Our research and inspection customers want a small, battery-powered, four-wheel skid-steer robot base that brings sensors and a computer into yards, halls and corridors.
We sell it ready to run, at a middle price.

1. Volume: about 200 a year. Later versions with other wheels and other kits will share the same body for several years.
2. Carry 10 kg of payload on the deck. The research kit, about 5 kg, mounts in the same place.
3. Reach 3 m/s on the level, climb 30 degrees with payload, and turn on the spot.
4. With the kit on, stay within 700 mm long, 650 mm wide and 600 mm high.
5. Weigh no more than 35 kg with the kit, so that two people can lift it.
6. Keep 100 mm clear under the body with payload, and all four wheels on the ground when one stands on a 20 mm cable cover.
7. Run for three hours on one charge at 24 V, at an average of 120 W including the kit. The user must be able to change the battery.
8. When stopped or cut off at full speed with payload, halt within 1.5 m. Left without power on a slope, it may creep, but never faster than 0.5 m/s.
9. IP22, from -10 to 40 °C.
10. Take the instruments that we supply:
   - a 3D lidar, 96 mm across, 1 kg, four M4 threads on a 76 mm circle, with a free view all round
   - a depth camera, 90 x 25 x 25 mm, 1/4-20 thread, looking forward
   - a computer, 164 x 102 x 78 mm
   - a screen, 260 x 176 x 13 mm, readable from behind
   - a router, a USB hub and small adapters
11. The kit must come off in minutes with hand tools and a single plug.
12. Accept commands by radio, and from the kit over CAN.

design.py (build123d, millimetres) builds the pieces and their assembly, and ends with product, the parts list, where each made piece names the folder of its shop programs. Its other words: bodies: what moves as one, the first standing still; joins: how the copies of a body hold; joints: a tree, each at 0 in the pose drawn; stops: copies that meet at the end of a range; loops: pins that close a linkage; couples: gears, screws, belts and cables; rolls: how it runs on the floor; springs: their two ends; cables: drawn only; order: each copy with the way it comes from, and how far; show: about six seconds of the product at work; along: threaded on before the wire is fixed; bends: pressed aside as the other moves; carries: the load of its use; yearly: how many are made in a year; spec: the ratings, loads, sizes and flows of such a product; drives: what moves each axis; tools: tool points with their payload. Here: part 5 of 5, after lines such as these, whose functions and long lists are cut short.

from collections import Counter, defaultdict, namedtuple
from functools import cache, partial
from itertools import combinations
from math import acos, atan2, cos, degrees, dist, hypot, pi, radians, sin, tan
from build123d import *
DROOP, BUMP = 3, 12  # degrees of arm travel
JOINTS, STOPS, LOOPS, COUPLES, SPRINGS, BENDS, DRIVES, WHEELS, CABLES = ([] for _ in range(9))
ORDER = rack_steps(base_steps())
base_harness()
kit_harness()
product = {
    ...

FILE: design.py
    # Battery, 24 V 15 Ah with its own protection: an XT60 under the hatch and 6 mm2 leads to the power board's 40 A fuse; 31 A at most.
    # Stop circuit: the red tail button, twisted out, holds in the 40 A changeover relay and enables a MOSFET switch behind it, which charges
    #   the rail's capacitors at 2.3 A once the contact has closed. Struck, it latches and opens both, and so cuts drives, logic and kit twice over.
    #   The relay's back contact then empties the rail into the brake resistor.
    # Short-circuit brake: three MOSFETs on each driver short its motor unless the running controller holds them off. They take their gate
    #   voltage from a capacitor, so they need no supply: 660 N for each m/s, 600 N at most. That stops the laden robot from 3 m/s in
    #   under 1 m, as the tyres grip, and holds it to 0.1 m/s on 10 degrees and 0.3 m/s on 30. A motor refills its capacitor from 0.4 m/s on.
    # Brake chopper: when the battery takes no charge, it switches the resistor in at 31 V and out at 30 V, behind a 15 A fuse; 900 W while it is on.
    #   The control board reads the resistor's thermistor and lowers the speed from 70 C; at 100 C its cut-out, in series with the button, stops the robot.
    # Drive rail, 24 V 25 A: a 15 A fuse, an XT30 and 1.5 mm2 leads to each of the four driver boards, 10.5 A each at a motor's rated 250 W.
    #   A driver reads two phases both ways and limits them to 21 A, 11 N m at the wheel, in driving and in braking; it draws 12 A at most,
    #   and the control board keeps the sum of the four under 25 A. Thermistors at the winding and at the bridge derate it from 90 C.
    # Each motor: three phases of 1.5 mm2 to its driver's Mega-Fit, and three Hall sensors and the thermistor, on 3.3 V, to its hall plug:
    #   nine single wires in one braided sleeve, through the axle. The Hall sensors are also the odometry.
    # Logic, 24 V 1 A: the control board, with 5 V for receiver and buzzer, and switched outlets for head and tail lamps.
    #   It stops the drives within 0.2 s of the last command received, and once switched on it waits for a command of zero speed.
    # CAN, 500 kbit/s: from the control board through the front drivers, and through the rear ones to the expansion socket.
    # Charger: the tail socket through a 15 A fuse to the battery. The voltmeter hangs behind the button.
    # Kit, 24 V 5 A: a self-resetting fuse and the expansion socket to the converters; 19 V 3 A for the computer, 12 V 5 A for lidar, router, hub and screen.
    #   Camera, inertial sensor and CAN adapter take 5 V from the hub; the lidar reaches the computer through the router.
    "cables": CABLES,
    "order": ORDER,
    "show": [
        {"move": {"roll": 400}, "seconds": 1.6},
        {"move": {"roll": 500, "front left arm": BUMP, "front right arm": BUMP}, "seconds": 0.6},
        {"move": {"roll": 600, "front left arm": 0, "front right arm": 0}, "seconds": 0.6},
        {"move": {"roll": 800, "rear left arm": BUMP, "rear right arm": BUMP}, "seconds": 0.8},
        {"move": {"roll": 900, "rear left arm": 0, "rear right arm": 0}, "seconds": 0.6},
        {"move": {"roll": 0}, "seconds": 2},
    ],
    "spec": {"size": [580, 611, 527], "grams": 28000, "volts": 24, "watts": 120, "run_hours": 3, "ip": 22, "celsius": [-10, 40]},
}
